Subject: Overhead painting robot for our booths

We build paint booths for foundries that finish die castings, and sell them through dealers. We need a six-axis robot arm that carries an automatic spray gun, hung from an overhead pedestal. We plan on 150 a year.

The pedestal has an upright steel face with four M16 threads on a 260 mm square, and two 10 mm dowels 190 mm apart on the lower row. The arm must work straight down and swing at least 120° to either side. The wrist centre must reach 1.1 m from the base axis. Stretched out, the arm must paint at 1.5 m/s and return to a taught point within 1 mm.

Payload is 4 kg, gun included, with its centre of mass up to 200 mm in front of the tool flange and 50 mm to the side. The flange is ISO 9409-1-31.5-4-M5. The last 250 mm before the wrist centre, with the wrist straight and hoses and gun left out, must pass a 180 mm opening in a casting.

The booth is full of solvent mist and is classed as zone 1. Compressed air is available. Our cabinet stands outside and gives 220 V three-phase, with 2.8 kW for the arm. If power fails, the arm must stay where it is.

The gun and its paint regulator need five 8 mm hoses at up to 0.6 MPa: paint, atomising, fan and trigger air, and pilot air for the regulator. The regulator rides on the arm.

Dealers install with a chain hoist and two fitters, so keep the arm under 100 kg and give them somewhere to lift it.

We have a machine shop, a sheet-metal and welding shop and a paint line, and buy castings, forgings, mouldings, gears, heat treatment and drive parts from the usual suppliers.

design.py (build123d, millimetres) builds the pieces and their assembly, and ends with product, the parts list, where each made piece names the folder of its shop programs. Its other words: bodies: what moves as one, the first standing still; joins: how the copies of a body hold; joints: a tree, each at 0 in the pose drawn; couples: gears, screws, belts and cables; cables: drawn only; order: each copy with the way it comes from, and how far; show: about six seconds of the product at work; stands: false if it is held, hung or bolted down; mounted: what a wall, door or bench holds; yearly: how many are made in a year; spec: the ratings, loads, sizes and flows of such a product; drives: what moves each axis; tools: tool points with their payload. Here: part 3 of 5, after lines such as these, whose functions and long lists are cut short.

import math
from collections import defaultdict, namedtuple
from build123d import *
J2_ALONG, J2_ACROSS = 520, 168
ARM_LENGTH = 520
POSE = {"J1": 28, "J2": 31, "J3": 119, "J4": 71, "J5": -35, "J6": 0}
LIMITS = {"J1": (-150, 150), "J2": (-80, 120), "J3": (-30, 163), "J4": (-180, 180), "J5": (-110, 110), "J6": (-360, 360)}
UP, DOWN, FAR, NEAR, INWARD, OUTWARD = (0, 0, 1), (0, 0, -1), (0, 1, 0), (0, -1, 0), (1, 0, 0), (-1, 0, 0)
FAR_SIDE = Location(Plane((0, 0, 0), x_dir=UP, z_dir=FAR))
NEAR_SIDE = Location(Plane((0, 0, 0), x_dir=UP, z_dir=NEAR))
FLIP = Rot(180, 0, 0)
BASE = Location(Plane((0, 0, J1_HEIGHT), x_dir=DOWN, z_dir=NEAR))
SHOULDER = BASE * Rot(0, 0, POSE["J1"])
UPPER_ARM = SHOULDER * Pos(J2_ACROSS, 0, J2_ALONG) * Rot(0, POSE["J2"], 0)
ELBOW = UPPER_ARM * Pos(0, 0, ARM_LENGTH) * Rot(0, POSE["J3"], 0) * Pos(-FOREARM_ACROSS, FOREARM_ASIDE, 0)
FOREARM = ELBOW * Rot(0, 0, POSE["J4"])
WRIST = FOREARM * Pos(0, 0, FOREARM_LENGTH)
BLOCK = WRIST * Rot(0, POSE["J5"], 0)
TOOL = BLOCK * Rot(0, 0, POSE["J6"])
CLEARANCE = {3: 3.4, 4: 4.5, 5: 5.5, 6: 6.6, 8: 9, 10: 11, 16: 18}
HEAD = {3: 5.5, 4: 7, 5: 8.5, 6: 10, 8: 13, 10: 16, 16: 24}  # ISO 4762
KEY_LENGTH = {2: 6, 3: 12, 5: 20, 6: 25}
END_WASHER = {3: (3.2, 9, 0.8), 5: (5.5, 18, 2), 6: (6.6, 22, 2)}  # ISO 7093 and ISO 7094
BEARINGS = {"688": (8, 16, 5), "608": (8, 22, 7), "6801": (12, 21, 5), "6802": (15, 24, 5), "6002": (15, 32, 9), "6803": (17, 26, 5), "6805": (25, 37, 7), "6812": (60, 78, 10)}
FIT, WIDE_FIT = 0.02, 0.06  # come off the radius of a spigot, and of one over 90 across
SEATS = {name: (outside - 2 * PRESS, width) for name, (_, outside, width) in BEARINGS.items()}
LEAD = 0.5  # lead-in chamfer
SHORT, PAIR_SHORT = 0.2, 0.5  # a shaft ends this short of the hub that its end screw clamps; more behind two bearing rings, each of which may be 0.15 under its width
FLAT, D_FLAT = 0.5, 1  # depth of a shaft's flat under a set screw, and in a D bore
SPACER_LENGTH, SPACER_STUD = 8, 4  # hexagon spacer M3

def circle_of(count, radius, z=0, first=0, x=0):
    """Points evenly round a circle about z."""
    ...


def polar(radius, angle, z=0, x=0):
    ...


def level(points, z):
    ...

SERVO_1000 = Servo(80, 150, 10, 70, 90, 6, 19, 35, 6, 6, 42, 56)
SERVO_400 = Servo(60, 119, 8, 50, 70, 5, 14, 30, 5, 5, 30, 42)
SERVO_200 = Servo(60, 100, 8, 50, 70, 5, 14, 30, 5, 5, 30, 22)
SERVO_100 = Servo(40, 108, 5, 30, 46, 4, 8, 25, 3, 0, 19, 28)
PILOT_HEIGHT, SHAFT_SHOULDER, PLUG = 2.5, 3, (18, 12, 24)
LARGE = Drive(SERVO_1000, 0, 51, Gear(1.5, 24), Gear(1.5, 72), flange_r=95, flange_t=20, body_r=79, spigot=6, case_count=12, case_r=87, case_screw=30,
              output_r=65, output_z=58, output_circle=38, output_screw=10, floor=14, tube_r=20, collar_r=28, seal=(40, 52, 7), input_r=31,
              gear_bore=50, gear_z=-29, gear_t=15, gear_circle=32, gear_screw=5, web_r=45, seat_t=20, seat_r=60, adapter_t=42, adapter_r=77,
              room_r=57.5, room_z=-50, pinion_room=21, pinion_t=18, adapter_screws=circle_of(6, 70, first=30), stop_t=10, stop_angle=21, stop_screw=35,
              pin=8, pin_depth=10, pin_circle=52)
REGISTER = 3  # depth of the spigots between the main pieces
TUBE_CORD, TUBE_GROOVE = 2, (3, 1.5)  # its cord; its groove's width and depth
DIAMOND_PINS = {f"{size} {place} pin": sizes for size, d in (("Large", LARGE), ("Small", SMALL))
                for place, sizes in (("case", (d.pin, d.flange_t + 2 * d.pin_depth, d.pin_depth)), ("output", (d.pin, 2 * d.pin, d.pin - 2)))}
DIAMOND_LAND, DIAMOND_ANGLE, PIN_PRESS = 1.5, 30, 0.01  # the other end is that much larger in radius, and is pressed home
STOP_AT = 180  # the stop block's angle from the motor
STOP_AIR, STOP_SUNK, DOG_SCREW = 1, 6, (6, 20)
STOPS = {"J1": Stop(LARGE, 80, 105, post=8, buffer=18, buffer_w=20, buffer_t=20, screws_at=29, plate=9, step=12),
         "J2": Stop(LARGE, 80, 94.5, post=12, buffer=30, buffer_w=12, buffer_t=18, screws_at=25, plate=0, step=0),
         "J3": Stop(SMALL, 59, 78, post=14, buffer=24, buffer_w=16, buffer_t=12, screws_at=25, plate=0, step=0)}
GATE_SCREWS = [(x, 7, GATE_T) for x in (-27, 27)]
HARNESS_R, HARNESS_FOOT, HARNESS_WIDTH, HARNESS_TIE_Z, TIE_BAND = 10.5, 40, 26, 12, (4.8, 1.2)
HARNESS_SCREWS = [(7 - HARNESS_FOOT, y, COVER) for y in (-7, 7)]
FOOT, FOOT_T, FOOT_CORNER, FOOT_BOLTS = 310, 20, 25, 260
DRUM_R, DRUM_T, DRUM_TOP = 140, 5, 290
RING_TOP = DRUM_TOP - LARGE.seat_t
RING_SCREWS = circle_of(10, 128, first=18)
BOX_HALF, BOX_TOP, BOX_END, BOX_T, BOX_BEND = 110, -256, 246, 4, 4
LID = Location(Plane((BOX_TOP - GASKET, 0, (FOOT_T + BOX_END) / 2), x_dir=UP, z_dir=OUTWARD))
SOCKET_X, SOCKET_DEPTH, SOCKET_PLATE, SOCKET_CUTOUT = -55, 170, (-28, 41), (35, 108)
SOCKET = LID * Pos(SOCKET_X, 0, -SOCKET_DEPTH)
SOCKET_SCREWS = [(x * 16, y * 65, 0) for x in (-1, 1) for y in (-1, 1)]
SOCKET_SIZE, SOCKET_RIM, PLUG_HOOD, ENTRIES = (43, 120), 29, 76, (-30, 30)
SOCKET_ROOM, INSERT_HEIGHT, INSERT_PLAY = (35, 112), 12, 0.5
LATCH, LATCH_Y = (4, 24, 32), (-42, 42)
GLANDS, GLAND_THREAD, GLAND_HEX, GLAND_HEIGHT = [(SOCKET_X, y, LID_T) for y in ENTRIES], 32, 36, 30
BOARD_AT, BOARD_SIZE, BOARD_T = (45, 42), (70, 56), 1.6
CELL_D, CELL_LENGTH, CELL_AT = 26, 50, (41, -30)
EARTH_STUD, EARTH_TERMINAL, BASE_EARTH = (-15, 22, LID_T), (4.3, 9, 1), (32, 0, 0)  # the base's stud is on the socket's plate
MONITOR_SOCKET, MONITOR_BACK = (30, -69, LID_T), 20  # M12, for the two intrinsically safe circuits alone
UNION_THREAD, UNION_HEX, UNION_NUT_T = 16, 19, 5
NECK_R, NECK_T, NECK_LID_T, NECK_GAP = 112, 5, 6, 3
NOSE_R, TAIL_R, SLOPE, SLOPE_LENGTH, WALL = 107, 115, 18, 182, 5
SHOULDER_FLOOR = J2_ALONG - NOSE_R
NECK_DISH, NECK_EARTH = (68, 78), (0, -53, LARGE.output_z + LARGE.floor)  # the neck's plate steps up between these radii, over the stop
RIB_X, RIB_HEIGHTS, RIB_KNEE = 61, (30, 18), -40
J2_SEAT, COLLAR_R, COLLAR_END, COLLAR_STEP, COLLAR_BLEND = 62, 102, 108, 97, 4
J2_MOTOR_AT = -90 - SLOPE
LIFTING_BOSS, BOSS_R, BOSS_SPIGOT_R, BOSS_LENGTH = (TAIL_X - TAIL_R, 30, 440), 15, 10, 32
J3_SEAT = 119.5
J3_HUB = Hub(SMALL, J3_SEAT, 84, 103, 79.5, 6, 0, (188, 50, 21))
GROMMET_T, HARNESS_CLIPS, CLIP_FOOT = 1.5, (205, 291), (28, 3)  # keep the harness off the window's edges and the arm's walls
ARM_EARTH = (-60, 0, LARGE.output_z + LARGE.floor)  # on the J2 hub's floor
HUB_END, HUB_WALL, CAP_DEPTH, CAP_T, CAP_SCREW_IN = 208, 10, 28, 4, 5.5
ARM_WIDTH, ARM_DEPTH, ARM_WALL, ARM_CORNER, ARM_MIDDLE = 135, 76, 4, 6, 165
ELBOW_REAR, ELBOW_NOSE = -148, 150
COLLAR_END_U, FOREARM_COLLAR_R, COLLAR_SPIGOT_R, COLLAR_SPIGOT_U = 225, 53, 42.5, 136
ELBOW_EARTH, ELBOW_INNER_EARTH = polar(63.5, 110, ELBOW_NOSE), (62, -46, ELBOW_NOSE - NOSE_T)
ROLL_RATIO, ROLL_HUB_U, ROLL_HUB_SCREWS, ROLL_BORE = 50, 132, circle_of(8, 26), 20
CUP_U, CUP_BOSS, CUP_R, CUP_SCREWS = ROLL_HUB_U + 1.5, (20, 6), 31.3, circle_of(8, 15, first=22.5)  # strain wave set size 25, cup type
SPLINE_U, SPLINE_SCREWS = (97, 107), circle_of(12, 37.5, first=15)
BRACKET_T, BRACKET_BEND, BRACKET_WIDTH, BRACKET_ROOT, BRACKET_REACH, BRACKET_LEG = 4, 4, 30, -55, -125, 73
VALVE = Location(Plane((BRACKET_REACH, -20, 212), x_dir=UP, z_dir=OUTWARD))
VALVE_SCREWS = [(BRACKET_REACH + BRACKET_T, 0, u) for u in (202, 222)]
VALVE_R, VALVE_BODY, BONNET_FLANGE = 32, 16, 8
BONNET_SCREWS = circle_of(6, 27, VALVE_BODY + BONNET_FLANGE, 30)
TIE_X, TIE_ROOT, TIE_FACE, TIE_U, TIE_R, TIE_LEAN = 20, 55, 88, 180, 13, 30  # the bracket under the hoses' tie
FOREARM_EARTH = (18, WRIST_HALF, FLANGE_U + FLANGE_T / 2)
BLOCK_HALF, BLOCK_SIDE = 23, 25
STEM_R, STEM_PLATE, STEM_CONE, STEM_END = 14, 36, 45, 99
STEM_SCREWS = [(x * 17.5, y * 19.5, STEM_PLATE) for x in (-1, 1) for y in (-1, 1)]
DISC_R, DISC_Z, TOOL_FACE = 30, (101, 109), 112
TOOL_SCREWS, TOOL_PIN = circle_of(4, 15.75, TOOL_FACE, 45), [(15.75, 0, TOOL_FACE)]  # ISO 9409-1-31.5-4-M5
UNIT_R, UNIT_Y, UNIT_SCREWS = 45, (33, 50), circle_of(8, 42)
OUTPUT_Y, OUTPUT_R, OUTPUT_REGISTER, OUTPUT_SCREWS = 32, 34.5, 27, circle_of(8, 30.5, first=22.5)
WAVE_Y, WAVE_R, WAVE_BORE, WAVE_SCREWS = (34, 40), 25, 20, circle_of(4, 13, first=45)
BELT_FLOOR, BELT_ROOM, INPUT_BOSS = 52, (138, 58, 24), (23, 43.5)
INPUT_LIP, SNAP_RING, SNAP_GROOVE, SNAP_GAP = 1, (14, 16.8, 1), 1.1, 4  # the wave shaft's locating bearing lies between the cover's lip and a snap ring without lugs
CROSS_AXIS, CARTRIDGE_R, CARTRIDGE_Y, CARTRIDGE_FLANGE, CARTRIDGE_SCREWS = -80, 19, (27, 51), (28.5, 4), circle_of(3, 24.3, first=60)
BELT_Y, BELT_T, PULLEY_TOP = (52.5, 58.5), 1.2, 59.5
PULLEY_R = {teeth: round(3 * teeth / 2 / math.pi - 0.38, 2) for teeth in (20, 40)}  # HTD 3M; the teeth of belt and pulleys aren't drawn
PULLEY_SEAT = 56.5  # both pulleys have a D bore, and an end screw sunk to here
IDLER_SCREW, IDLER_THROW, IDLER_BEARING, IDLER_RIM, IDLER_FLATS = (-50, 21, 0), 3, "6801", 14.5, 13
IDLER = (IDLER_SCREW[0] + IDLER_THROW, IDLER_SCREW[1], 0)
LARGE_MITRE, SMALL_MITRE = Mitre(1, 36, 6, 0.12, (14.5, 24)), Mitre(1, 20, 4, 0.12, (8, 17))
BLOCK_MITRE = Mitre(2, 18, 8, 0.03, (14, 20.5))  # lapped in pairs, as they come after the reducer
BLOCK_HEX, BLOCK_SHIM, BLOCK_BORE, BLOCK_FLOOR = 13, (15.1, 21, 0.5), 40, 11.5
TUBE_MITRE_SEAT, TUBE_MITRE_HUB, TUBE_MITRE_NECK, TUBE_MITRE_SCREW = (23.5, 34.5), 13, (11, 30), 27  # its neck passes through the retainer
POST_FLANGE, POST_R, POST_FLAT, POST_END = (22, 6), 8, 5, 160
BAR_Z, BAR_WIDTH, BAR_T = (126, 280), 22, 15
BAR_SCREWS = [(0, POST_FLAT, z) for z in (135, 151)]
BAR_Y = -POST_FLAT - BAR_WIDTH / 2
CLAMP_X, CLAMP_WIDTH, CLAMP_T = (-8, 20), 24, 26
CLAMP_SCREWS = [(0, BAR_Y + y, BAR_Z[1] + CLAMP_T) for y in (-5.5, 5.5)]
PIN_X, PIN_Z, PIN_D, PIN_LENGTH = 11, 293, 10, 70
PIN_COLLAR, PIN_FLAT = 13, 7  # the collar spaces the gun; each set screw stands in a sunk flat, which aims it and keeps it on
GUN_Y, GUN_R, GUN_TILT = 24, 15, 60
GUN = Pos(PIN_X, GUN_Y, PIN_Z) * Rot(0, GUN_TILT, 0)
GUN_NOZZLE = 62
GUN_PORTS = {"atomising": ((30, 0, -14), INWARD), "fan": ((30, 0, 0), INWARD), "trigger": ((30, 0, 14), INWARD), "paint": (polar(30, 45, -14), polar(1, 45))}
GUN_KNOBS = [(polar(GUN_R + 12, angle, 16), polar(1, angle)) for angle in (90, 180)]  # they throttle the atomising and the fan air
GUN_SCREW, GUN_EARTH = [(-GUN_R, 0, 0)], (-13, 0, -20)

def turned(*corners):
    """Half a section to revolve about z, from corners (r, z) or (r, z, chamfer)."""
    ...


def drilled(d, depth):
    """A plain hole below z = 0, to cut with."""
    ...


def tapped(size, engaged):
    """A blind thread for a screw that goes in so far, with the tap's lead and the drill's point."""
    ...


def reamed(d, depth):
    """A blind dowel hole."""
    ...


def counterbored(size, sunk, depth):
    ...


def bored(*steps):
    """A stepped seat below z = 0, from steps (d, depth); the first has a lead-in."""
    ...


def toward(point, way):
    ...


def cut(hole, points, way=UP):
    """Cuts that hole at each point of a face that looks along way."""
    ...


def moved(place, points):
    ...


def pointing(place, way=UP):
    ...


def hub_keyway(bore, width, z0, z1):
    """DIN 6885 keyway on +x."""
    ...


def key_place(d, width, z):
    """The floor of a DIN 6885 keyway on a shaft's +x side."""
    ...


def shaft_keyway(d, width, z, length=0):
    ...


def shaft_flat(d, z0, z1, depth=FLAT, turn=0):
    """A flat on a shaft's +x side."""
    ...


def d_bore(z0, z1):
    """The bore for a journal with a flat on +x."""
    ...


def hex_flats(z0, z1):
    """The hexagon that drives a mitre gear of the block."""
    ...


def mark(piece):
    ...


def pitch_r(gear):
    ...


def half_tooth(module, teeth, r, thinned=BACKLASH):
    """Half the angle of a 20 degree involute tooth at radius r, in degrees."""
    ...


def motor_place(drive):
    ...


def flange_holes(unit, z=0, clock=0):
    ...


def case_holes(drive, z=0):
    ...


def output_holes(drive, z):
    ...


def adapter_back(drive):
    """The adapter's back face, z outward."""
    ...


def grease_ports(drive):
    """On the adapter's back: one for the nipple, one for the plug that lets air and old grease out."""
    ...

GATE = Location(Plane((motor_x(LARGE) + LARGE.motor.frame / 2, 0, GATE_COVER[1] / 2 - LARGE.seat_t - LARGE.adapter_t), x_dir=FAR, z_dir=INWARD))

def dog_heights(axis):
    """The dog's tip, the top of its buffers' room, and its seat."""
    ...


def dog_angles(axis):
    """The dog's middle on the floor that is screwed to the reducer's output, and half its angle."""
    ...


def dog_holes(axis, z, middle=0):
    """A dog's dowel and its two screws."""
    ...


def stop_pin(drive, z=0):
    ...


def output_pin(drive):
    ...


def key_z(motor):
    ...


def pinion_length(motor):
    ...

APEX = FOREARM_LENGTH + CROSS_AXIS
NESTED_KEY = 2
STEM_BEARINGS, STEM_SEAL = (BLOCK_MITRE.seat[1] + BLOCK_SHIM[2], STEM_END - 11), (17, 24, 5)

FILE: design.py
def make_stem():
    (rear, front), start, spigot = STEM_BEARINGS, STEM_BEARINGS[0] - 0.5, BLOCK_BORE / 2 - FIT
    seat, width = SEATS["6002"]
    with BuildPart() as part:
        with BuildSketch(Plane.XY.offset(BLOCK_HALF)):
            RectangleRounded(2 * BLOCK_HALF, 2 * BLOCK_SIDE, 3)
        extrude(amount=STEM_PLATE - BLOCK_HALF)
        revolve(turned((0, start), (spigot, start, LEAD), (spigot, STEM_PLATE), (22, STEM_PLATE), (STEM_R, STEM_CONE), (STEM_R, STEM_END, LEAD), (0, STEM_END)), Axis.Z)
        cut(bored((seat, rear + width - start), (seat - 4, rear + width + 1 - start), (21, STEM_END - start)), [(0, 0, start)], DOWN)
        cut(bored((SEATS["6802"][0], STEM_END - front)), [(0, 0, STEM_END)])
        cut(counterbored(4, 4.5, STEM_PLATE - BLOCK_HALF), STEM_SCREWS)
        mark("Stem")
    return part.part


def make_tool_flange():
    start, r, shoulder, track = BLOCK_MITRE.seat[0] + SHORT, BEARINGS["6002"][0] / 2, STEM_BEARINGS[1] + BEARINGS["6802"][2], STEM_SEAL[0] / 2
    with BuildPart() as part:
        revolve(turned((0, start), (r, start, LEAD), (r, shoulder), (track, shoulder, 0.3), (track, DISC_Z[0]), (DISC_R, DISC_Z[0], 1), (DISC_R, DISC_Z[1], 1),
                       (20, DISC_Z[1]), (20, TOOL_FACE, LEAD), (10, TOOL_FACE, LEAD), (10, TOOL_FACE - 4), (0, TOOL_FACE - 4)), Axis.Z)  # ISO 9409-1-31.5-4-M5
        cut(drilled(5, TOOL_FACE - DISC_Z[0]), TOOL_SCREWS)
        cut(reamed(5, 6), TOOL_PIN)
        cut(drilled(4.5, DISC_Z[1] - DISC_Z[0]), level(STEM_SCREWS, DISC_Z[1]))  # for the key of the stem's screws
        hex_flats(start, STEM_BEARINGS[0] - SHORT)
        cut(tapped(5, 6), [(0, 0, start)], DOWN)
        mark("Tool flange")
    return part.part


# ================================================================ gun mount
def make_gun_post():
    r, t = POST_FLANGE
    with BuildPart() as part:
        revolve(turned((0, TOOL_FACE - REGISTER), (10 - FIT, TOOL_FACE - REGISTER, LEAD), (10 - FIT, TOOL_FACE), (r, TOOL_FACE), (r, TOOL_FACE + t, LEAD), (POST_R, TOOL_FACE + t),
                       (POST_R, POST_END), (0, POST_END)), Axis.Z)  # ISO 9409-1-31.5-4-M5
        with Locations(*[(0, side * (POST_FLAT + POST_R), BAR_Z[0]) for side in (-1, 1)]):
            Box(2 * POST_R, 2 * POST_R, POST_END - BAR_Z[0], align=(Align.CENTER, Align.CENTER, Align.MIN), mode=Mode.SUBTRACT)
        cut(drilled(CLEARANCE[5], t), level(TOOL_SCREWS, TOOL_FACE + t))
        cut(drilled(5, t), level(TOOL_PIN, TOOL_FACE + t))
        cut(drilled(CLEARANCE[5], 2 * POST_FLAT), BAR_SCREWS, FAR)
    return part.part


def make_gun_bar():
    with BuildPart() as part:
        with BuildSketch(Plane((0, BAR_Y, BAR_Z[0]))):
            Rectangle(BAR_T, BAR_WIDTH)
        extrude(amount=BAR_Z[1] - BAR_Z[0])
        cut(tapped(5, 10), [(x, -y, z) for x, y, z in BAR_SCREWS], FAR)
        cut(tapped(4, 8.5), level(CLAMP_SCREWS, BAR_Z[1]))
    return part.part


def make_gun_clamp():
    with BuildPart() as part:
        with BuildSketch(Plane((sum(CLAMP_X) / 2, BAR_Y, BAR_Z[1]))):
            RectangleRounded(CLAMP_X[1] - CLAMP_X[0], CLAMP_WIDTH, 2)
        extrude(amount=CLAMP_T)
        cut(counterbored(4, 4.5, CLAMP_T), CLAMP_SCREWS)
        cut(bored((PIN_D, CLAMP_WIDTH)), [(PIN_X, BAR_Y + CLAMP_WIDTH / 2, PIN_Z)], FAR)
        cut(drilled(5, CLAMP_T / 2), [(PIN_X, BAR_Y, BAR_Z[1] + CLAMP_T)])
    return part.part


PIN_FLATS = ((BAR_Y, 0), (GUN_Y, GUN_TILT - 90))  # station, and turn


def make_gun_pin():
    r, start, collar = PIN_D / 2 - FIT, BAR_Y - CLAMP_WIDTH / 2, (BAR_Y + CLAMP_WIDTH / 2, GUN_Y - GUN_R)
    with BuildPart() as part:
        revolve(turned((0, start), (r, start, LEAD), (r, collar[0]), (PIN_COLLAR / 2, collar[0]), (PIN_COLLAR / 2, collar[1]), (r, collar[1]), (r, start + PIN_LENGTH, LEAD), (0, start + PIN_LENGTH)), Axis.Z)
        for station, turn in PIN_FLATS:
            shaft_flat(PIN_D, station - PIN_FLAT / 2, station + PIN_FLAT / 2, D_FLAT, turn)
    return part.part


# ================================================================ bought parts
def make_round(*corners):
    with BuildPart() as part:
        revolve(turned(*corners), Axis.Z)
    return part.part


def make_ring(bore, outside, width):
    return make_round((bore / 2, 0), (outside / 2, 0), (outside / 2, width), (bore / 2, width))


def make_screw(standard, size, length):
    r, tip = size / 2, (size / 2, -length, 0.1 * size)
    heads = {"ISO4762": ([(r, 0), (HEAD[size] / 2, 0), (HEAD[size] / 2, size, 0.08 * size)], size, 0.8),
             "ISO7380": ([(r, 0), (0.95 * size, 0), (0.95 * size, 0.08 * size), (0.85 * size, 0.24 * size), (0.65 * size, 0.42 * size), (0.4 * size, 0.55 * size)], 0.55 * size, 0.62),
             "ISO10642": ([(r, -0.62 * size), (1.12 * size, 0)], 0, 0.62),
             "ISO4026": ([(r, 0)], 0, 0.5)}
    head, top, socket = heads[standard]
    with BuildPart() as part:
        revolve(turned((0, -length), tip, *head, (0, top)), Axis.Z)
        with BuildSketch(Plane.XY.offset(top)):
            RegularPolygon(socket * r, 6, major_radius=False)
        extrude(amount=-0.45 * size, mode=Mode.SUBTRACT)
    return part.part


def make_dowel(d, length):
    return make_round((0, 0), (d / 2, 0, 0.4), (d / 2, length, 0.4), (0, length))


def make_diamond_pin(d, length, end):
    """Its diamond end starts at z = 0, with the lands on y."""
    r, land = d / 2, DIAMOND_LAND / 2
    tip = land + r * math.tan(math.radians(DIAMOND_ANGLE))
    with BuildPart() as part:
        revolve(turned((0, 0), (r - FIT, 0, 0.4), (r - FIT, end), (r, end), (r, length - end), (r + PIN_PRESS, length - end), (r + PIN_PRESS, length, 0.4), (0, length)), Axis.Z)
        with BuildSketch() as relief:
            Circle(d)
            Polygon((tip, 0), (land, r), (-land, r), (-tip, 0), (-land, -r), (land, -r), align=None, mode=Mode.SUBTRACT)
        extrude(relief.sketch, end, mode=Mode.SUBTRACT)
    return part.part


def make_key(width, length=0):
    with BuildPart() as part:
        with BuildSketch():
            SlotOverall(length or KEY_LENGTH[width], width)
        extrude(amount=width)
    return part.part


def make_inner_ring(name):
    d, outside, width = BEARINGS[name]
    return make_ring(d, d + 0.32 * (outside - d), width)


def make_outer_ring(name):
    d, outside, width = BEARINGS[name]
    shield, race = (d + 0.32 * (outside - d)) / 2 + 0.04, (d + 0.72 * (outside - d)) / 2
    return make_round((shield, 0.2), (race, 0.2), (race, 0), (outside / 2, 0, 0.3), (outside / 2, width, 0.3), (race, width), (race, width - 0.2), (shield, width - 0.2))


def make_lip_seal(d, outside, width):
    r, rim = d / 2, outside / 2
    return make_round((r + 0.6, 0), (rim, 0), (rim, width), (rim - 1.2, width), (rim - 1.2, 1.2), (r + 1.6, 1.2), (r + 1.6, 0.8 * width), (r, 0.8 * width), (r, 0.6 * width))


def square_flange(unit, z, t, clock=0):
    with BuildSketch(Plane.XY.offset(z)) as outline:
        RectangleRounded(unit.frame, unit.frame, unit.frame / 2 - unit.circle / 2 * math.sqrt(0.5), rotation=clock)
    extrude(outline.sketch, t)


def plug_at(motor):
    return (0, motor.frame / 2 + PLUG[1] / 2, -motor.length + PLUG[2] / 2 + 2)


def rotor_outline(motor, air):
    """Shaft, magnet drum, brake disc and encoder disc, as far as the shaft's shoulder."""
    r, drum, back = motor.shaft / 2 + 1.5 + air / 5, motor.rotor / 2 + air, -motor.length
    steps = ((r, -motor.flange - 12 + air), (drum, -motor.flange - 12 - motor.stack - air), (r, back + 34 + air), (0.36 * motor.frame + air, back + 30 - air),
             (r, back + 12 + air), (0.25 * motor.frame + air, back + 10 - air))
    corners, top = [], SHAFT_SHOULDER
    for radius, z in steps:
        corners += [(radius, top), (radius, z)]
        top = z
    return [*corners, (0, top)]


def make_motor_case(motor):
    flute = HEAD[motor.screw] / 2 + 1  # the corners are open behind the flange, for a key on its screws
    with BuildPart() as part:
        square_flange(motor, -motor.length, motor.length)
        with BuildSketch(Plane.XY.offset(-motor.length)) as flutes:
            with PolarLocations(motor.circle / 2 + (motor.frame / 2 - flute) * math.sqrt(2), 4, 45, rotate=False):
                RectangleRounded(motor.frame, motor.frame, flute)
        extrude(flutes.sketch, motor.length - motor.flange, mode=Mode.SUBTRACT)
        cut(drilled(CLEARANCE[motor.screw], motor.flange), flange_holes(motor))
        revolve(turned((0, 0), (motor.pilot / 2 - FIT, 0), (motor.pilot / 2 - FIT, PILOT_HEIGHT, 0.3), (0, PILOT_HEIGHT)), Axis.Z)
        with Locations(plug_at(motor)):
            Box(*PLUG)
        revolve(turned((0, SHAFT_SHOULDER), *rotor_outline(motor, 0.25)), Axis.Z, mode=Mode.SUBTRACT)
    return part.part


def make_motor_rotor(motor):
    with BuildPart() as part:
        revolve(turned((0, motor.reach), (motor.shaft / 2, motor.reach, LEAD), (motor.shaft / 2, SHAFT_SHOULDER), *rotor_outline(motor, 0)), Axis.Z)
        shaft_keyway(motor.shaft, motor.key, key_z(motor))
        if motor.end_screw:
            cut(drilled(motor.end_screw, 16), [(0, 0, motor.reach)])
    return part.part


def race(r, z0, z1, rib0, rib1):
    return [(r, z0), (r, rib0), (r + 3, rib0), (r + 3, rib1), (r, rib1), (r, z1)]


def make_reducer_case(d):
    end = d.output_z - 6
    with BuildPart() as part:
        revolve(turned(*race(d.output_r + 0.05, 0.5 - d.spigot, end, 9.9, 24.1), (d.body_r, end, 1), (d.body_r, d.flange_t), (d.flange_r, d.flange_t), (d.flange_r, 0), (d.body_r - FIT, 0),
                       (d.body_r - FIT, 0.5 - d.spigot, LEAD)), Axis.Z)
        cut(drilled(CLEARANCE[6], d.flange_t), case_holes(d, d.flange_t))
        cut(drilled(d.pin, d.flange_t), stop_pin(d, d.flange_t))
    return part.part


def make_reducer_output(d):
    z, step = d.output_z, d.output_z - 20
    with BuildPart() as part:
        revolve(turned(*race(d.output_r - FIT, 0, z, 10, 24), (d.collar_r, z), (d.collar_r, z - REGISTER), (d.tube_r, z - REGISTER), (d.tube_r, step),
                       *race(d.input_r + 0.05, 0, step, 7.9, 16.1)[::-1]), Axis.Z)
        cut(drilled(d.output_screw, 16), output_holes(d, z))
        cut(drilled(d.pin, d.pin + 2), output_pin(d))
    return part.part


def make_reducer_input(d):
    bore, rim, flange = d.tube_r + 2, d.gear_circle + 5, d.gear_z + 11
    with BuildPart() as part:
        revolve(turned((bore, d.gear_z - 4), (d.gear_bore / 2 - FIT, d.gear_z - 4, LEAD), (d.gear_bore / 2 - FIT, d.gear_z), (rim, d.gear_z), (rim, flange),
                       *race(d.input_r, flange, d.output_z - 21, 8, 16), (bore, d.output_z - 21)), Axis.Z)
        cut(drilled(d.gear_screw, 10), circle_of(6, d.gear_circle, d.gear_z), DOWN)
    return part.part


def make_circular_spline():
    back, front = SPLINE_U
    with BuildPart() as part:
        revolve(turned((CUP_R + 0.05, back), (COLLAR_SPIGOT_R - FIT, back, 0.3), (COLLAR_SPIGOT_R - FIT, front), (CUP_R + 0.05, front)), Axis.Z)
        cut(drilled(CLEARANCE[4], front - back), level(SPLINE_SCREWS, front))
    return part.part


def make_flexspline():
    (boss, t), wall, rim = CUP_BOSS, 0.6, SPLINE_U[0] + 0.5
    floor = CUP_U - t
    with BuildPart() as part:
        revolve(turned((ROLL_BORE / 2, floor), (CUP_R - wall, floor), (CUP_R - wall, rim), (CUP_R, rim), (CUP_R, floor + wall), (boss - FIT, floor + wall), (boss - FIT, CUP_U, 0.3), (ROLL_BORE / 2, CUP_U)), Axis.Z)
        cut(drilled(CLEARANCE[5], t), level(CUP_SCREWS, CUP_U))
    return part.part


def make_wave_generator(bore, r, span, holes, hole):
    with BuildPart() as part:
        revolve(turned((bore / 2, span[0]), (r, span[0], 0.3), (r, span[1], 0.3), (bore / 2, span[1])), Axis.Z)
        cut(drilled(hole, span[1] - span[0]), level(holes, span[1]))
    return part.part


def make_unit_case():
    front, back = UNIT_Y
    with BuildPart() as part:
        revolve(turned(*race(OUTPUT_R + 0.05, front, back - 2.5, 38.9, 44.1), (WAVE_R, back - 2.5), (WAVE_R, back), (UNIT_R - FIT, back), (UNIT_R - FIT, front, 0.3)), Axis.Z)
        cut(drilled(CLEARANCE[3], back - front), level(UNIT_SCREWS, back))
    return part.part


def make_unit_output():
    back, bore = UNIT_Y[1] - 3, WAVE_R + 0.05
    with BuildPart() as part:
        revolve(turned(*race(OUTPUT_R, OUTPUT_Y, back, 39, 44), (bore, back), (bore, WAVE_Y[0]), (OUTPUT_REGISTER, WAVE_Y[0]), (OUTPUT_REGISTER, OUTPUT_Y)), Axis.Z)
        cut(drilled(3, 8), level(OUTPUT_SCREWS, OUTPUT_Y), DOWN)
    return part.part


def make_wave_pulley():  # its flange is outboard, the cross pulley's inboard
    r, start, back, front = PULLEY_R[20], BELT_FLOOR - INPUT_LIP, BELT_Y[0] - 0.2, BELT_Y[1] + 0.2
    with BuildPart() as part:
        revolve(turned((0, start), (5, start), (5, back), (r, back), (r, front), (r + 1.8, front), (r + 1.8, PULLEY_TOP), (5, PULLEY_TOP), (5, PULLEY_SEAT), (0, PULLEY_SEAT)), Axis.Z)
        d_bore(start, PULLEY_SEAT)
    return part.part


def make_cross_pulley():
    r, start, back, front = PULLEY_R[40], CARTRIDGE_Y[1], BELT_Y[0] - 0.2, BELT_Y[1] + 0.2
    with BuildPart() as part:
        revolve(turned((0, start), (6, start), (6, start + 0.5), (r + 1.8, start + 0.5), (r + 1.8, back), (r, back), (r, front), (5, front), (5, PULLEY_SEAT), (0, PULLEY_SEAT)), Axis.Z)
        d_bore(start, PULLEY_SEAT)
    return part.part


def make_snap_ring():
    with BuildPart() as part:
        add(make_ring(*SNAP_RING))
        Box(SNAP_RING[1], SNAP_GAP, SNAP_RING[2], align=(Align.MIN, Align.CENTER, Align.MIN), mode=Mode.SUBTRACT)
    return part.part


def belt_outline(lift):
    """Round both pulleys and under the idler, lift above the belt's inner face."""
    wheels = [(Vector(0, 0), PULLEY_R[20] + lift), (Vector(IDLER), lift - BELT_T - BEARINGS[IDLER_BEARING][1] / 2), (Vector(CROSS_AXIS, 0), PULLEY_R[40] + lift)]
    spans = []
    for (a, ra), (b, rb) in zip(wheels, wheels[1:] + wheels[:1]):
        heading = math.degrees(math.atan2((b - a).Y, (b - a).X) - math.asin((rb - ra) / (b - a).length))
        spans.append((a + polar(ra, heading - 90), b + polar(rb, heading - 90)))
    edges = []
    for (start, end), (following, _) in zip(spans, spans[1:] + spans[:1]):
        edges += [Edge.make_line(start, end), Edge.make_tangent_arc(end, end - start, following)]
    return Face(Wire(edges)).moved(Pos(0, 0, BELT_Y[0]))


def make_belt():
    with BuildPart() as part:
        extrude(belt_outline(BELT_T), BELT_Y[1] - BELT_Y[0], dir=UP)
        extrude(belt_outline(0), BELT_Y[1] - BELT_Y[0], dir=UP, mode=Mode.SUBTRACT)
    return part.part


def make_o_ring(bore, cord):
    with BuildPart() as part:
        Torus((bore + cord) / 2, cord / 2)
    return part.part


def mitre_teeth(gear, hub):
    """Adds a straight mitre gear, its apex at the origin and its hub along +z. hub: the corners from the heel round to the toe."""
    m, n = gear[:2]
    cone, slant = pitch_r(gear) * math.sqrt(2), math.sqrt(0.5)
    on_cone = lambda height, scale=1: (scale * (cone + height) * slant, scale * (cone - height) * slant)
    toe, virtual = 1 - gear.face / cone, n * math.sqrt(2)
    root = cone - 1.25 * m
    start = max(root + 0.2 * m, cone * math.cos(math.radians(20)))
    radii = [root, *[start + (cone + 1.2 * m - start) * (k / 5) ** 1.5 for k in range(6)]]
    flanks = [[(r * math.cos(a) - cone, side * r * math.sin(a)) for r in radii for a in [math.pi / virtual - math.radians(half_tooth(m, virtual, r, gear.play / 2))]] for side in (-1, 1)]
    sections = []
    for scale in (toe - 0.05, 1.05):
        left, right = ([Vector(on_cone(h, scale)[0], scale * y, on_cone(h, scale)[1]) for h, y in flank] for flank in flanks)
        sections.append(Wire([Edge.make_line(*left[:2]), Edge.make_spline(left[1:]), Edge.make_line(left[-1], right[-1]), Edge.make_spline(right[:0:-1]), Edge.make_line(right[1], right[0]), Edge.make_line(right[0], left[0])]))
    revolve(turned(on_cone(-1.5 * m, toe), on_cone(m, toe), on_cone(m), on_cone(-1.5 * m), *hub), Axis.Z)
    with PolarLocations(0, n, 180 / n):
        add(Solid.make_loft(sections, ruled=True), mode=Mode.SUBTRACT)


def make_small_mitre():
    start, end = SMALL_MITRE.seat
    with BuildPart() as part:
        mitre_teeth(SMALL_MITRE, [(7, 11.5), (7, end, LEAD), (0, end), (0, start), (6, start)])
        d_bore(start, end)
    return part.part


def make_cross_mitre():
    start, end = LARGE_MITRE.seat
    with BuildPart() as part:
        mitre_teeth(LARGE_MITRE, [(9, 19.5), (9, end, LEAD), (0, end), (0, start), (12, start)])
        d_bore(start, end)
    return part.part


def make_tube_mitre():
    (start, end), hub, (neck, step), bore, seat, toe = TUBE_MITRE_SEAT, TUBE_MITRE_HUB, TUBE_MITRE_NECK, BEARINGS["6803"][0] / 2, SEATS["688"][0] / 2, LARGE_MITRE.seat[0]
    with BuildPart() as part:
        mitre_teeth(LARGE_MITRE, [(hub, 19.5), (hub, step), (neck, step), (neck, end - 0.5), (bore + 1.2, end - 0.5), (bore + 1.2, end), (bore, end), (bore, start), (6.8, start), (6.8, start - 1),
                                  (seat, start - 1), (seat, toe), (12, toe)])
        hub_keyway(2 * bore, NESTED_KEY, start, end)
        cut(drilled(4, hub), [(-hub, 0, TUBE_MITRE_SCREW)], OUTWARD)
    return part.part


def make_block_mitre():
    start, end = BLOCK_MITRE.seat
    with BuildPart() as part:
        mitre_teeth(BLOCK_MITRE, [(15, end), (0, end), (0, start), (10, start)])
        with BuildSketch(Plane.XY.offset(start)):
            RegularPolygon(BLOCK_HEX / 2, 6, major_radius=False)
        extrude(amount=end - start, mode=Mode.SUBTRACT)
    return part.part


def make_grease_nipple():
    with BuildPart() as part:
        revolve(turned((0, -6), (3, -6, LEAD), (3, 0), (2.2, 0), (2.2, 5.5), (3.25, 6.5), (3.25, 9, 1), (0, 9)), Axis.Z)
        hexagon(7, 0, 3)
    return part.part


def make_cable_tie(r, wall, stretch=0):
    """Drawn tight round a bundle of radius r, and the wall on its -x side; stretch: for one more cable."""
    width, t = TIE_BAND
    with BuildPart() as part:
        with BuildSketch():
            for grow, mode in ((t, Mode.ADD), (0, Mode.SUBTRACT)):
                with Locations((stretch, 0)):
                    Circle(r + grow, mode=mode)
                    Rectangle(stretch + r + wall + grow, 2 * (r + grow), align=(Align.MAX, Align.CENTER), mode=mode)
        extrude(amount=width / 2, both=True)
        with Locations((-r - wall - t, 0, 0)):
            Box(4, 7, 7, align=(Align.MAX, Align.CENTER, Align.CENTER))
    return part.part


def make_harness_clip():
    (width, t), bore = CLIP_FOOT, HARNESS_R + 0.5
    with BuildPart() as part:
        Box(width, width, t, align=(Align.CENTER, Align.CENTER, Align.MIN))
        with BuildSketch(Plane.YZ):
            with Locations((0, t + bore)):
                Circle(bore + 1.5)
                Circle(bore, mode=Mode.SUBTRACT)
        extrude(amount=5, both=True)
    return part.part


def make_grommet():
    _, width, height = J3_HUB.window
    with BuildPart() as part:
        with BuildSketch():
            RectangleRounded(width, height, 8)
            RectangleRounded(width - 2 * GROMMET_T, height - 2 * GROMMET_T, 8 - GROMMET_T, mode=Mode.SUBTRACT)
        extrude(amount=-HUB_WALL - 6)
    return part.part


def latch_pegs():
    return [toward((SOCKET_SIZE[0] / 2 + LATCH[0], y, SOCKET_RIM + LATCH[2] / 4), INWARD) * drilled(5, SOCKET_SIZE[0] + 2 * LATCH[0]) for y in LATCH_Y]


def make_socket():  # its latches are closed over the hood's pegs
    with BuildPart() as part:
        with BuildSketch():
            RectangleRounded(SOCKET_SIZE[0], SOCKET_SIZE[1] + 20, 5)
        extrude(amount=4)
        with BuildSketch():
            RectangleRounded(*SOCKET_SIZE, 5)
        extrude(amount=SOCKET_RIM)
        with BuildSketch():
            RectangleRounded(SOCKET_CUTOUT[0] - 1, SOCKET_CUTOUT[1] - 2, 3)
        extrude(amount=-14)
        with BuildSketch(Plane.XY.offset(SOCKET_RIM)):
            RectangleRounded(*SOCKET_ROOM, 3)
        extrude(amount=-INSERT_HEIGHT, mode=Mode.SUBTRACT)
        with Locations(*[(x * (SOCKET_SIZE[0] + LATCH[0]) / 2, y, SOCKET_RIM) for x in (-1, 1) for y in LATCH_Y]):
            Box(*LATCH)
        add(latch_pegs(), mode=Mode.SUBTRACT)
        cut(drilled(CLEARANCE[4], 4), level(SOCKET_SCREWS, 4))
    return part.part


def make_socket_hood():  # with its insert, and a gland in each entry
    top = SOCKET_RIM + PLUG_HOOD
    with BuildPart() as part:
        with BuildSketch(Plane.XY.offset(SOCKET_RIM)):
            RectangleRounded(*SOCKET_SIZE, 5)
        extrude(amount=PLUG_HOOD)
        with BuildSketch(Plane.XY.offset(SOCKET_RIM)):
            RectangleRounded(SOCKET_ROOM[0] - 2 * INSERT_PLAY, SOCKET_ROOM[1] - 2 * INSERT_PLAY, 3)
        extrude(amount=-INSERT_HEIGHT)
        with BuildSketch(Plane.XY.offset(top)):
            with Locations(*[(0, y) for y in ENTRIES]):
                RegularPolygon(GLAND_HEX / 2, 6, major_radius=False, rotation=30)
        extrude(amount=GLAND_HEIGHT)
        add(latch_pegs())
        cut(drilled(20, 10), [(0, y, top + GLAND_HEIGHT) for y in ENTRIES])
    return part.part


def make_monitor_socket():
    with BuildPart() as part:
        revolve(turned((0, -MONITOR_BACK), (6, -MONITOR_BACK), (6, -12), (UNION_THREAD / 2, -12, LEAD), (UNION_THREAD / 2, 0), (7.5, 0), (7.5, 14, LEAD), (0, 14)), Axis.Z)
        hexagon(UNION_HEX, 0, 4)
        cut(drilled(11, 9), [(0, 0, 14)])
    return part.part


def hexagon(across, z, height):
    with BuildSketch(Plane.XY.offset(z)) as outline:
        RegularPolygon(across / 2, 6, major_radius=False, rotation=30)
    extrude(outline.sketch, height)


def make_union():
    with BuildPart() as part:
        revolve(turned((0, -18), (UNION_THREAD / 2, -18, LEAD), (UNION_THREAD / 2, 0), (7.5, 0), (7.5, 16), (0, 16)), Axis.Z)
        hexagon(UNION_HEX, 0, 5)
        cut(drilled(6, 34), [(0, 0, 16)])
    return part.part


def make_nut(across, size):
    with BuildPart() as part:
        hexagon(across, 0, UNION_NUT_T)
        cut(drilled(size, UNION_NUT_T), [(0, 0, UNION_NUT_T)])
    return part.part


def make_gland():  # closed by its blanking disc until the cable goes in
    r = GLAND_THREAD / 2
    with BuildPart() as part:
        revolve(turned((10, -12), (r, -12, LEAD), (r, 0), (r + 1, 0), (r + 1, GLAND_HEIGHT, 3), (10, GLAND_HEIGHT), (10, 22), (0, 22), (0, 20), (10, 20)), Axis.Z)
        with BuildSketch(Plane.XY, Plane.XY.offset(14)) as flats:
            RegularPolygon(GLAND_HEX / 2, 6, major_radius=False, rotation=30)
            Circle(r, mode=Mode.SUBTRACT)
        extrude(flats.sketch, 6)
    return part.part


def make_relief_valve():
    with BuildPart() as part:
        revolve(turned((0, -12), (UNION_THREAD / 2, -12, LEAD), (UNION_THREAD / 2, 0), (9, 0), (9, 20, 1), (0, 20)), Axis.Z)
        hexagon(UNION_HEX, 0, 5)
        cut(drilled(10, 28), [(0, 0, -12)], DOWN)
        cut(drilled(9, 20), [(10, 0, 11)], INWARD)
    return part.part


def make_pressure_switch():
    return make_round((2, -12), (UNION_THREAD / 2, -12, LEAD), (UNION_THREAD / 2, 0), (12, 0), (12, 6), (16, 6), (16, 30, 2), (5, 30), (5, 38), (0, 38), (0, 4), (2, 4))


def make_spacer():
    with BuildPart() as part:
        hexagon(5.5, 0, SPACER_LENGTH)
        Cylinder(1.5, SPACER_STUD, align=(Align.CENTER, Align.CENTER, Align.MAX))
        cut(drilled(3, 6), [(0, 0, SPACER_LENGTH)])
    return part.part


VALVE_THREADS = moved(VALVE.inverse(), [(BRACKET_REACH, y, u) for _, y, u in VALVE_SCREWS])
VALVE_PORTS = {"in": ((-13, 44, 8), FAR), "out": ((13, 44, 8), FAR), "pilot": ((-36, 0, 37), OUTWARD), "gauge": ((46, 0, 8), INWARD)}


def fitting(point, way, length):
    with Locations(toward(point, way)):
        Cylinder(5.5, length, align=(Align.CENTER, Align.CENTER, Align.MAX))


def make_regulator():
    with BuildPart() as part:
        revolve(turned((0, 0), (VALVE_R, 0, 1), (VALVE_R, VALVE_BODY), (0, VALVE_BODY)), Axis.Z)
        for port in ("in", "out", "gauge"):
            fitting(*VALVE_PORTS[port], 20)
        cut(drilled(5, 12), VALVE_THREADS, DOWN)
        cut(drilled(4, 10), level(BONNET_SCREWS, VALVE_BODY))
    return part.part


def make_regulator_bonnet():
    top = VALVE_BODY + BONNET_FLANGE
    with BuildPart() as part:
        revolve(turned((0, VALVE_BODY), (VALVE_R, VALVE_BODY), (VALVE_R, top, 1), (23, top), (23, 46, 3), (7, 46), (7, 54, 1), (0, 54)), Axis.Z)
        fitting(*VALVE_PORTS["pilot"], 24)
        cut(drilled(CLEARANCE[4], BONNET_FLANGE), BONNET_SCREWS)
    return part.part


def make_spray_gun():
    with BuildPart() as part:
        revolve(turned((0, -48), (7, -48, 1), (7, -38), (4, -38), (4, -34), (GUN_R, -34, 2), (GUN_R, -6), (14, -6), (14, 26, 2), (10, 26), (10, 36), (0, 36)), Axis.Z)
        for port in GUN_PORTS.values():
            fitting(*port, 20)
        with Locations(*[toward(*knob) for knob in GUN_KNOBS]):
            add(make_round((0, -16), (3.5, -16), (3.5, -7), (6.5, -7, LEAD), (6.5, 0, 1), (0, 0)))
        cut(drilled(PIN_D, 40), [(0, 20, 0)], FAR)
        cut(drilled(5, GUN_R), GUN_SCREW, OUTWARD)
        cut(drilled(10, 3), [GUN_EARTH], INWARD)
        cut(drilled(4, 6), [GUN_EARTH], OUTWARD)
    return part.part


def make_air_cap():
    with BuildPart() as part:
        revolve(turned((10, 30), (16, 30, 1), (16, 46, 1), (12, 46), (12, 52), (4, GUN_NOZZLE - 6), (0.6, GUN_NOZZLE - 6), (0.6, 36), (10, 36)), Axis.Z)
        with Locations(*[(x, 0, GUN_NOZZLE - 6) for x in (-9, 9)]):
            Box(5, 7, 12)
    return part.part


# ================================================================ where each copy goes, in the order of assembly
PLACES, BODIES, JOINS, JOINTS, COUPLES, DRIVES, STANDARD = defaultdict(list), defaultdict(list, base=[]), [], [], [], [], {}
SCREW_NAMES = {"ISO4762": "Cap screw", "ISO7380": "End screw", "ISO10642": "Countersunk screw", "ISO4026": "Set screw"}
LOCKED = " with thread lock"
CLEAR = 300  # a way that takes a piece clear of its neighbours


def fit(piece, body, *places):
    """Notes copies of a piece on a body, and gives their names."""
    names = [f"{piece}-{len(PLACES[piece]) + k + 1}" for k in range(len(places))]
    PLACES[piece] += places
    BODIES[body] += names
    return names


def copies(piece, shape):
    return [place * shape for place in PLACES[piece]]


def join(kind, *pairs):
    JOINS.extend([a, b, kind] for first, second in pairs for a in first for b in second)


def put(names, frame=None, way=UP, travel=CLEAR):
    return {"put": names} if frame is None else {"put": names, "from": pointing(frame, way), "travel": travel}


def put_by(names, frame, *moves):
    return {"put": names, "path": [pointing(frame, move) for move in moves]}


def tucked(names, frame, points, lift, aside=CLEAR):
    """Steps for pieces round an axis that come in from the side, then down."""
    return [put_by([name], frame, lift, Vector(x, y, 0).normalized() * aside) for name, (x, y, _) in zip(names, points)]


def group(name, steps):
    return {"group": name, "steps": steps}


def screws(standard, size, length, body, *places, name=None, finish="blackened steel"):
    piece = f"{name or SCREW_NAMES[standard]} M{size}x{length}{LOCKED * (standard == 'ISO7380')}"
    STANDARD[piece] = {"bought": f"{standard} M{size}x{length}", "finish": finish}
    return fit(piece, body, *places)


def screw_in(size, length, body, frame, points, way=UP, standard="ISO4762", travel=CLEAR, **look):
    """The step that turns screws into a face that looks along way."""
    return put(screws(standard, size, length, body, *[frame * toward(p, way) for p in points], **look), frame, way, travel)


def set_screw_in(size, length, body, frame, reach, z, way=INWARD):
    """The step for a set screw whose tip stands that far from a shaft's axis."""
    return screw_in(size, length, body, frame, [Vector(way) * (reach + length) + (0, 0, z)], way, "ISO4026", 150)


def straight_in(names, places):
    """The steps that put pieces in along their own axes, one for each way in."""
    ways = defaultdict(list)
    for name, place in zip(names, places):
        ways[tuple(round(v, 6) for v in pointing(place))].append(name)
    return [put(names, Pos(), way, 60) for way, names in ways.items()]


def cover_screw_in(length, body, places):
    """The steps for the painted button screws of a cover."""
    return straight_in(screws("ISO7380", 4, length, body, *places, name="Cover screw", finish=ORANGE), places)


def gasket_rings_in(body, places):
    return straight_in(fit("Gasket ring", body, *places), places)


def tie_on(piece, body, place, bracket):
    join("tie", (tie := fit(piece, body, place), bracket))
    return {"put": tie, "in_place": "tied"}


def earth_in(body, place):
    return [put(fit("Earth terminal", body, place), place, UP, 150), put(fit("Earth stud", body, place * Pos(0, 0, EARTH_TERMINAL[2])), place, UP, 150)]


def dowels(d, length, body, frame, points, way=UP):
    piece = f"Dowel {d}x{length}"
    STANDARD[piece] = {"bought": f"ISO2338 {d}x{length}"}
    return fit(piece, body, *[frame * toward(p, way) for p in points])


def key_in(d, width, body, frame, z, end=UP, length=0):
    length = length or KEY_LENGTH[width]
    piece = f"Key {width}x{length}"
    STANDARD[piece] = {"bought": f"parallel key DIN 6885 A {width} x {width} x {length}", "material": "steel C45"}
    return put_by(fit(piece, body, frame * Location(key_place(d, width, z))), frame, (width, 0, 0), Vector(end) * 60)


def bearing(name, turning, still, place):
    """The inner and the outer ring of a sealed ball bearing."""
    d, outside, width = BEARINGS[name]
    for ring in ("Inner", "Outer"):
        STANDARD[f"{ring} ring {name}"] = {"bought": f"BEARING {name}"} if d <= 25 else {
            "bought": f"ball bearing {name}-2RS {d} x {outside} x {width}", "material": "bearing steel 100Cr6"}
    return fit(f"Inner ring {name}", turning, place), fit(f"Outer ring {name}", still, place)


def lip_seal(sizes, body, place, seat):
    piece = "Lip seal {}x{}x{}".format(*sizes)
    STANDARD[piece] = {"bought": "radial shaft seal DIN 3760 A {} x {} x {} FKM".format(*sizes), "material": "rubber FKM", "finish": "black rubber"}
    join("press", (seal := fit(piece, body, place), seat))
    return seal


def end_screw(size, length, body, place):
    """The steps for the washer and screw that hold a hub on the end of its shaft."""
    STANDARD[f"End washer M{size}"] = {"bought": "large plain washer {} x {} x {}".format(*END_WASHER[size]), "material": "steel C45"}
    return [put(fit(f"End washer M{size}", body, place), place), screw_in(size, length, body, place, [(0, 0, END_WASHER[size][2])], standard="ISO7380")]


def motor_end_screw(motor, body, place):
    return end_screw(motor.end_screw, 4 * motor.end_screw - 8, body, place * Pos(0, 0, SHAFT_SHOULDER + pinion_length(motor)))


def hinge(name, on, moves, frame, way=UP):
    JOINTS.append({"name": name, "type": "hinge", "on": on, "moves": moves, "at": tuple(frame.position), "axis": pointing(frame, way)})
    if name in LIMITS:
        JOINTS[-1]["range"] = [limit - POSE[name] for limit in LIMITS[name]]


def geared(name, on, frame, drive, ratio, follower, driver, way=UP, **unit):
    """A body of that name, on a hinge of that name, which turns with another hinge."""
    hinge(name, on, name, frame, way)
    COUPLES.append({"follows": name, "drive": drive, "ratio": ratio, "between": follower + driver, **unit})


def meshed(place, gear, mate_place, mate):
    """That place, turned until its gear's teeth fall into the gaps of the mate."""
    def heading(a, b):
        seen = (a.inverse() * b * Pos(0, 0, 1)).position
        return math.degrees(math.atan2(seen.Y, seen.X))
    return place * Rot(0, 0, heading(place, mate_place) + (180 + heading(mate_place, place) * mate.teeth) / gear.teeth)


ORANGE, BRIGHT = "#f4600c paint", {"name": "Bright screw", "finish": "stainless steel"}
BOARD, CELLS = BASE * LID * Pos(*BOARD_AT, -SPACER_LENGTH) * FLIP, BASE * LID * Pos(*CELL_AT) * FLIP
EARTH = BASE * LID * Pos(*EARTH_STUD[:2]) * FLIP
CELL_ENDS = [(x * CELL_D / 2, -CELL_LENGTH / 2, CELL_D / 2) for x in (-1, 1)]
J1_DRIVE = BASE * Pos(0, 0, DRUM_TOP)

J2_DRIVE = SHOULDER * Pos(J2_ACROSS, J2_SEAT, J2_ALONG) * FAR_SIDE * Rot(0, 0, J2_MOTOR_AT)
J1_OUTPUT = SHOULDER * Pos(0, 0, DRUM_TOP)
J2_OUTPUT = UPPER_ARM * Pos(0, J2_SEAT, 0) * FAR_SIDE
J3_OUTPUT = UPPER_ARM * Pos(0, J3_SEAT, ARM_LENGTH) * FAR_SIDE
ARM_BOX = UPPER_ARM * Pos(0, ARM_MIDDLE, 0) * FAR_SIDE
EARTH_POINTS = {"elbow": ELBOW * Pos(*ELBOW_EARTH) * Rot(0, 0, 110), "forearm": FOREARM * Location(Plane(FOREARM_EARTH, x_dir=INWARD, z_dir=FAR)),
                "tool": TOOL * GUN * Location(Plane(GUN_EARTH, x_dir=FAR, z_dir=OUTWARD))}  # each lead leaves along x
hinge("J1", "base", "shoulder", J1_DRIVE)
hinge("J2", "shoulder", "upper arm", J2_OUTPUT)
hinge("J3", "upper arm", "elbow", J3_OUTPUT)
hinge("J4", "elbow", "forearm", FOREARM * Pos(0, 0, ELBOW_NOSE))
hinge("J5", "forearm", "block", WRIST, FAR)
hinge("J6", "block", "tool", TOOL)
RATINGS = {"J1": (410, 1000, 115), "J2": (410, 1000, 115), "J3": (125, 330, 145), "J4": (35, 90, 225), "J5": (18, 40, 225), "J6": (11, 25, 335)}
WATTS = {SERVO_1000: "1 kW", SERVO_400: "400 W", SERVO_200: "200 W", SERVO_100: "100 W"}
MOTOR_PLUGS, HARNESS_TIES = {}, {}


def fit_motor(axis, motor, body, case_place, rotor_place):
    case, rotor = fit(f"Motor {WATTS[motor]}", body, case_place), fit(f"Rotor {WATTS[motor]}", f"{axis} rotor", rotor_place)
    DRIVES.append({"joint": axis, "by": case + rotor, **dict(zip(("rated", "peak", "speed"), RATINGS[axis])), "brake": True})
    MOTOR_PLUGS[axis] = case_place * Pos(*plug_at(motor))
    return case + rotor


def main_drive(axis, d, frame, output, still, turning, plug_turn=0):
    """A main axis: the steps that build its motor group, and those that put its reducer on the seat."""
    size, motor, spin, inner = "Large" if d is LARGE else "Small", d.motor, f"{axis} rotor", f"{axis} input"
    motor_at = frame * motor_place(d)
    rotor_at = meshed(motor_at, d.pinion, frame, d.gear)
    adapter, pinion = fit(f"{size} motor adapter", still, frame), fit(f"{size} pinion", spin, rotor_at * Pos(0, 0, SHAFT_SHOULDER))
    back, (nipple, vent) = frame * adapter_back(d), grease_ports(d)
    gate = [put(fit("Gate cover", still, frame * GATE), frame, INWARD), screw_in(4, 10, still, frame * GATE, GATE_SCREWS, standard="ISO10642")] if d is LARGE else []
    fittings = [put(fit("Grease nipple", still, back * Pos(*nipple)), back), screw_in(6, 8, still, back, [vent], standard="ISO4026"),
                put(bracket := fit("Harness bracket", still, back), back), screw_in(4, 8, still, back, HARNESS_SCREWS)]
    HARNESS_TIES[axis] = (still, back * Pos(0, 0, HARNESS_TIE_Z), bracket)
    motor_group = [
        group(f"{axis} motor", [put(fit_motor(axis, motor, still, motor_at * Rot(0, 0, plug_turn), rotor_at)), key_in(motor.shaft, motor.key, spin, rotor_at, key_z(motor)),
                                put(pinion, frame), *motor_end_screw(motor, spin, rotor_at)]),
        group(f"{axis} motor and adapter", [put(adapter), put(lip_seal(d.seal, still, frame * Pos(0, 0, d.room_z - d.seal[2]), adapter), frame), *fittings, put([f"@{axis} motor"], frame, DOWN),
                                            screw_in(motor.screw, 2 * motor.flange, still, motor_at, flange_holes(motor, -motor.flange), DOWN), *gate])]
    case, carrier, shaft = fit(f"{size} reducer case", still, frame), fit(f"{size} reducer output", turning, output), fit(f"{size} reducer input", inner, frame)
    gear, tube = fit(f"{size} centre gear", inner, frame), fit(f"{size} cable tube", turning, output)
    ring = fit(f"{size} tube O-ring", turning, output * Pos(0, 0, d.output_z - REGISTER + TUBE_GROOVE[1] / 2))
    holes = case_holes(d, d.flange_t)
    under_stop = [p for p in holes if p[0] < -d.case_r * math.cos(math.radians(d.stop_angle))]
    stop, pin = fit(f"{axis} stop block", still, frame * Rot(0, 0, STOP_AT)), fit(f"{size} case pin", still, frame * Pos(*stop_pin(d, -d.pin_depth)[0]))
    clock = fit(f"{size} output pin", turning, output * Pos(*output_pin(d)[0]) * Pos(0, 0, DIAMOND_PINS[f"{size} output pin"][2]) * FLIP)
    join("press", (pin, stop), (clock, carrier))
    reducer_steps = [
        group(f"{axis} reducer", [put(case + carrier + shaft), put(gear, frame, DOWN), screw_in(d.gear_screw, 16, inner, frame, circle_of(6, d.gear_circle, d.gear_z - 8), DOWN)]),
        put([f"@{axis} reducer"], frame), screw_in(6, d.case_screw, still, frame, [p for p in holes if p not in under_stop]),
        group(f"{axis} stop", [put(stop), put(pin, frame, DOWN)]), put([f"@{axis} stop"], frame),
        screw_in(6, d.stop_screw, still, frame, level(under_stop, d.flange_t + d.stop_t - STOP_SUNK)), put(ring, frame), put(tube, frame), put(clock, frame)]
    geared(inner, still, frame, axis, d.ratio * (1 if axis == "J3" else -1), shaft, carrier, unit=True)
    geared(spin, still, motor_at, inner, -d.gear.teeth / d.pinion.teeth, pinion, gear)
    return motor_group, reducer_steps


def adapter_screws_in(d, body, frame):
    if d is LARGE:
        return screw_in(6, 20, body, frame, level(d.adapter_screws, -d.spigot - 6.5))
    return screw_in(5, 30, body, frame, level(d.adapter_screws, -d.seat_t - d.adapter_t), DOWN)


def dog_steps(axis, body, output):
    stop, (middle, half), (tip, top, seat) = STOPS[axis], dog_angles(axis), dog_heights(axis)
    frame, d = output * Rot(0, 0, middle), stop.drive
    dog, pin = fit(f"{axis} dog", body, frame), dowels(d.pin, 2 * d.pin_depth, body, frame, dog_holes(axis, seat - d.pin_depth)[0])
    buffers = fit(f"{axis} buffer", body, *[frame * Rot(0, 0, side * (half + stop.buffer / 2)) * Pos(0, 0, (tip - STOP_AIR + top) / 2) for side in (-1, 1)])
    join("press", (pin, dog))
    join("glue", (buffers, dog))
    heads = dog_holes(axis, top if stop.plate else seat - DOG_SCREW[1] / 2)[1]
    return [group(f"{axis} dog", [put(dog), put(pin, frame), put(buffers, frame, DOWN)]), put([f"@{axis} dog"], frame, DOWN),
            screw_in(*DOG_SCREW, body, frame, heads, DOWN, "ISO10642" if stop.plate else "ISO4762")]


def output_screws_in(d, body, output):
    return screw_in(d.output_screw, 25 if d is LARGE else 20, body, output, output_holes(d, d.output_z + d.floor))


def base_steps():
    foot, drum = fit("Foot plate", "base", BASE), fit("Drum", "base", BASE * Pos(0, 0, FOOT_T))
    ring, wall = fit("Drum ring", "base", BASE * Pos(0, 0, RING_TOP)), fit("Box wall", "base", BASE)
    ends = fit("Box end", "base", BASE * Pos(0, 0, FOOT_T), BASE * Pos(0, 0, BOX_END - BOX_T))
    shelf = fit("Socket plate", "base", BASE * SOCKET * Pos(0, 0, -BOX_T))
    lug = fit("Hose lug", "base", BASE * Location(Plane((-TIE_R, 0, 0), x_dir=UP, z_dir=OUTWARD)))
    join("weld", (drum, foot + ring + wall + ends + shelf + lug), (wall, ends + foot))
    flange = fit("J1 flange", "base", J1_DRIVE)
    motor_group, reducer_steps = main_drive("J1", LARGE, J1_DRIVE, J1_OUTPUT, "base", "shoulder")
    return [put(foot), put(drum, BASE), put(shelf, BASE), put(ring, BASE), put(wall, BASE, OUTWARD), put(ends[:1], BASE), put(ends[1:], BASE), put(lug, BASE, FAR), *motor_group,
            group("J1 drive", [put(flange), put(["@J1 motor and adapter"], J1_DRIVE, DOWN), adapter_screws_in(LARGE, "base", J1_DRIVE), *reducer_steps]),
            put(["@J1 drive"], BASE), screw_in(8, 25, "base", J1_DRIVE, level(RING_SCREWS, -8), name="Ring screw", finish=ORANGE)]


def shoulder_steps():
    neck, plate = fit("Neck", "shoulder", J1_OUTPUT * Pos(0, 0, NECK_GAP)), fit("Neck plate", "shoulder", J1_OUTPUT)
    lid, wrap = fit("Neck lid", "shoulder", SHOULDER * Pos(0, 0, SHOULDER_FLOOR - NECK_LID_T)), fit("Shoulder wrap", "shoulder", SHOULDER)
    near, far, collar = fit("Shoulder near side", "shoulder", SHOULDER), fit("Shoulder far side", "shoulder", SHOULDER), fit("J2 collar", "shoulder", J2_DRIVE)
    boss = fit("Lifting boss", "shoulder", SHOULDER * toward(LIFTING_BOSS, OUTWARD))
    frame, rib = fit("Window frame", "shoulder", SHOULDER), fit("Floor rib", "shoulder", SHOULDER * Location(Plane((RIB_X, 0, SHOULDER_FLOOR + WALL), x_dir=FAR, z_dir=INWARD)))
    join("weld", (neck, plate + lid), (wrap, lid + near + far + boss + frame + rib), (frame + rib, near + far), (far, collar))
    motor_group, reducer_steps = main_drive("J2", LARGE, J2_DRIVE, J2_OUTPUT, "shoulder", "upper arm")
    return [group("shoulder", [put(neck), put(plate, SHOULDER), put(lid, SHOULDER), put(wrap, SHOULDER), put_by(boss, SHOULDER, (10, 0, 0), (0, CLEAR, 0)), put(frame, SHOULDER, NEAR), put(rib, SHOULDER, NEAR),
                               put(near, SHOULDER, NEAR), put(far, SHOULDER, FAR), put(collar, SHOULDER, FAR), *dog_steps("J1", "shoulder", J1_OUTPUT)]),
            put(["@shoulder"], SHOULDER), output_screws_in(LARGE, "shoulder", J1_OUTPUT), *earth_in("shoulder", J1_OUTPUT * Pos(*NECK_EARTH)), *motor_group,
            put_by(["@J2 motor and adapter"], J2_DRIVE, (0, 0, -3.5), (70, 20, 0), (0, CLEAR, 0)), adapter_screws_in(LARGE, "shoulder", J2_DRIVE), *reducer_steps]


def arm_steps():
    box, first, second = fit("Arm box", "upper arm", ARM_BOX), fit("J2 hub", "upper arm", J2_OUTPUT), fit("J3 hub", "upper arm", J3_OUTPUT)
    grommet = fit("Edge grommet", "upper arm", J3_OUTPUT * Location(Plane((-J3_HUB.r - 1, 0, J3_HUB.window[0] - J3_SEAT), x_dir=FAR, z_dir=OUTWARD)))
    clips = fit("Harness clip", "upper arm", *[ARM_BOX * Pos(x, 0, ARM_WALL - ARM_DEPTH / 2) for x in HARNESS_CLIPS])
    join("weld", (box, first + second))
    join("glue", (grommet, second), (clips, box))
    return [group("upper arm", [put(box), put(first, UPPER_ARM, DOWN), put(second, UPPER_ARM), put_by(grommet, J3_OUTPUT, (35, 0, 0), (0, 0, CLEAR)), put(clips, ARM_BOX),
                                *dog_steps("J2", "upper arm", J2_OUTPUT), *dog_steps("J3", "upper arm", J3_OUTPUT)]),
            put(["@upper arm"], J2_OUTPUT), output_screws_in(LARGE, "upper arm", J2_OUTPUT), *earth_in("upper arm", J2_OUTPUT * Pos(*ARM_EARTH))]


# The wrist's shafts, each turned so that its gears mesh, and the nested ones with their set screws toward the elbow's open side.
CROSS = WRIST * Pos(0, 0, CROSS_AXIS)
J5_CROSS, J6_CROSS = CROSS * FAR_SIDE, CROSS * NEAR_SIDE
TUBE_MITRE = meshed(CROSS * FLIP, LARGE_MITRE, J5_CROSS, LARGE_MITRE)
SHAFT_MITRE = meshed(CROSS * FLIP, SMALL_MITRE, J6_CROSS, SMALL_MITRE) * Rot(0, 0, 180)
J6_SIDE = meshed(BLOCK * NEAR_SIDE, BLOCK_MITRE, TOOL, BLOCK_MITRE)
NESTED = {"J4": ELBOW, "J5": TUBE_MITRE * FLIP * Pos(0, 0, -APEX), "J6": SHAFT_MITRE * FLIP * Pos(0, 0, -APEX)}
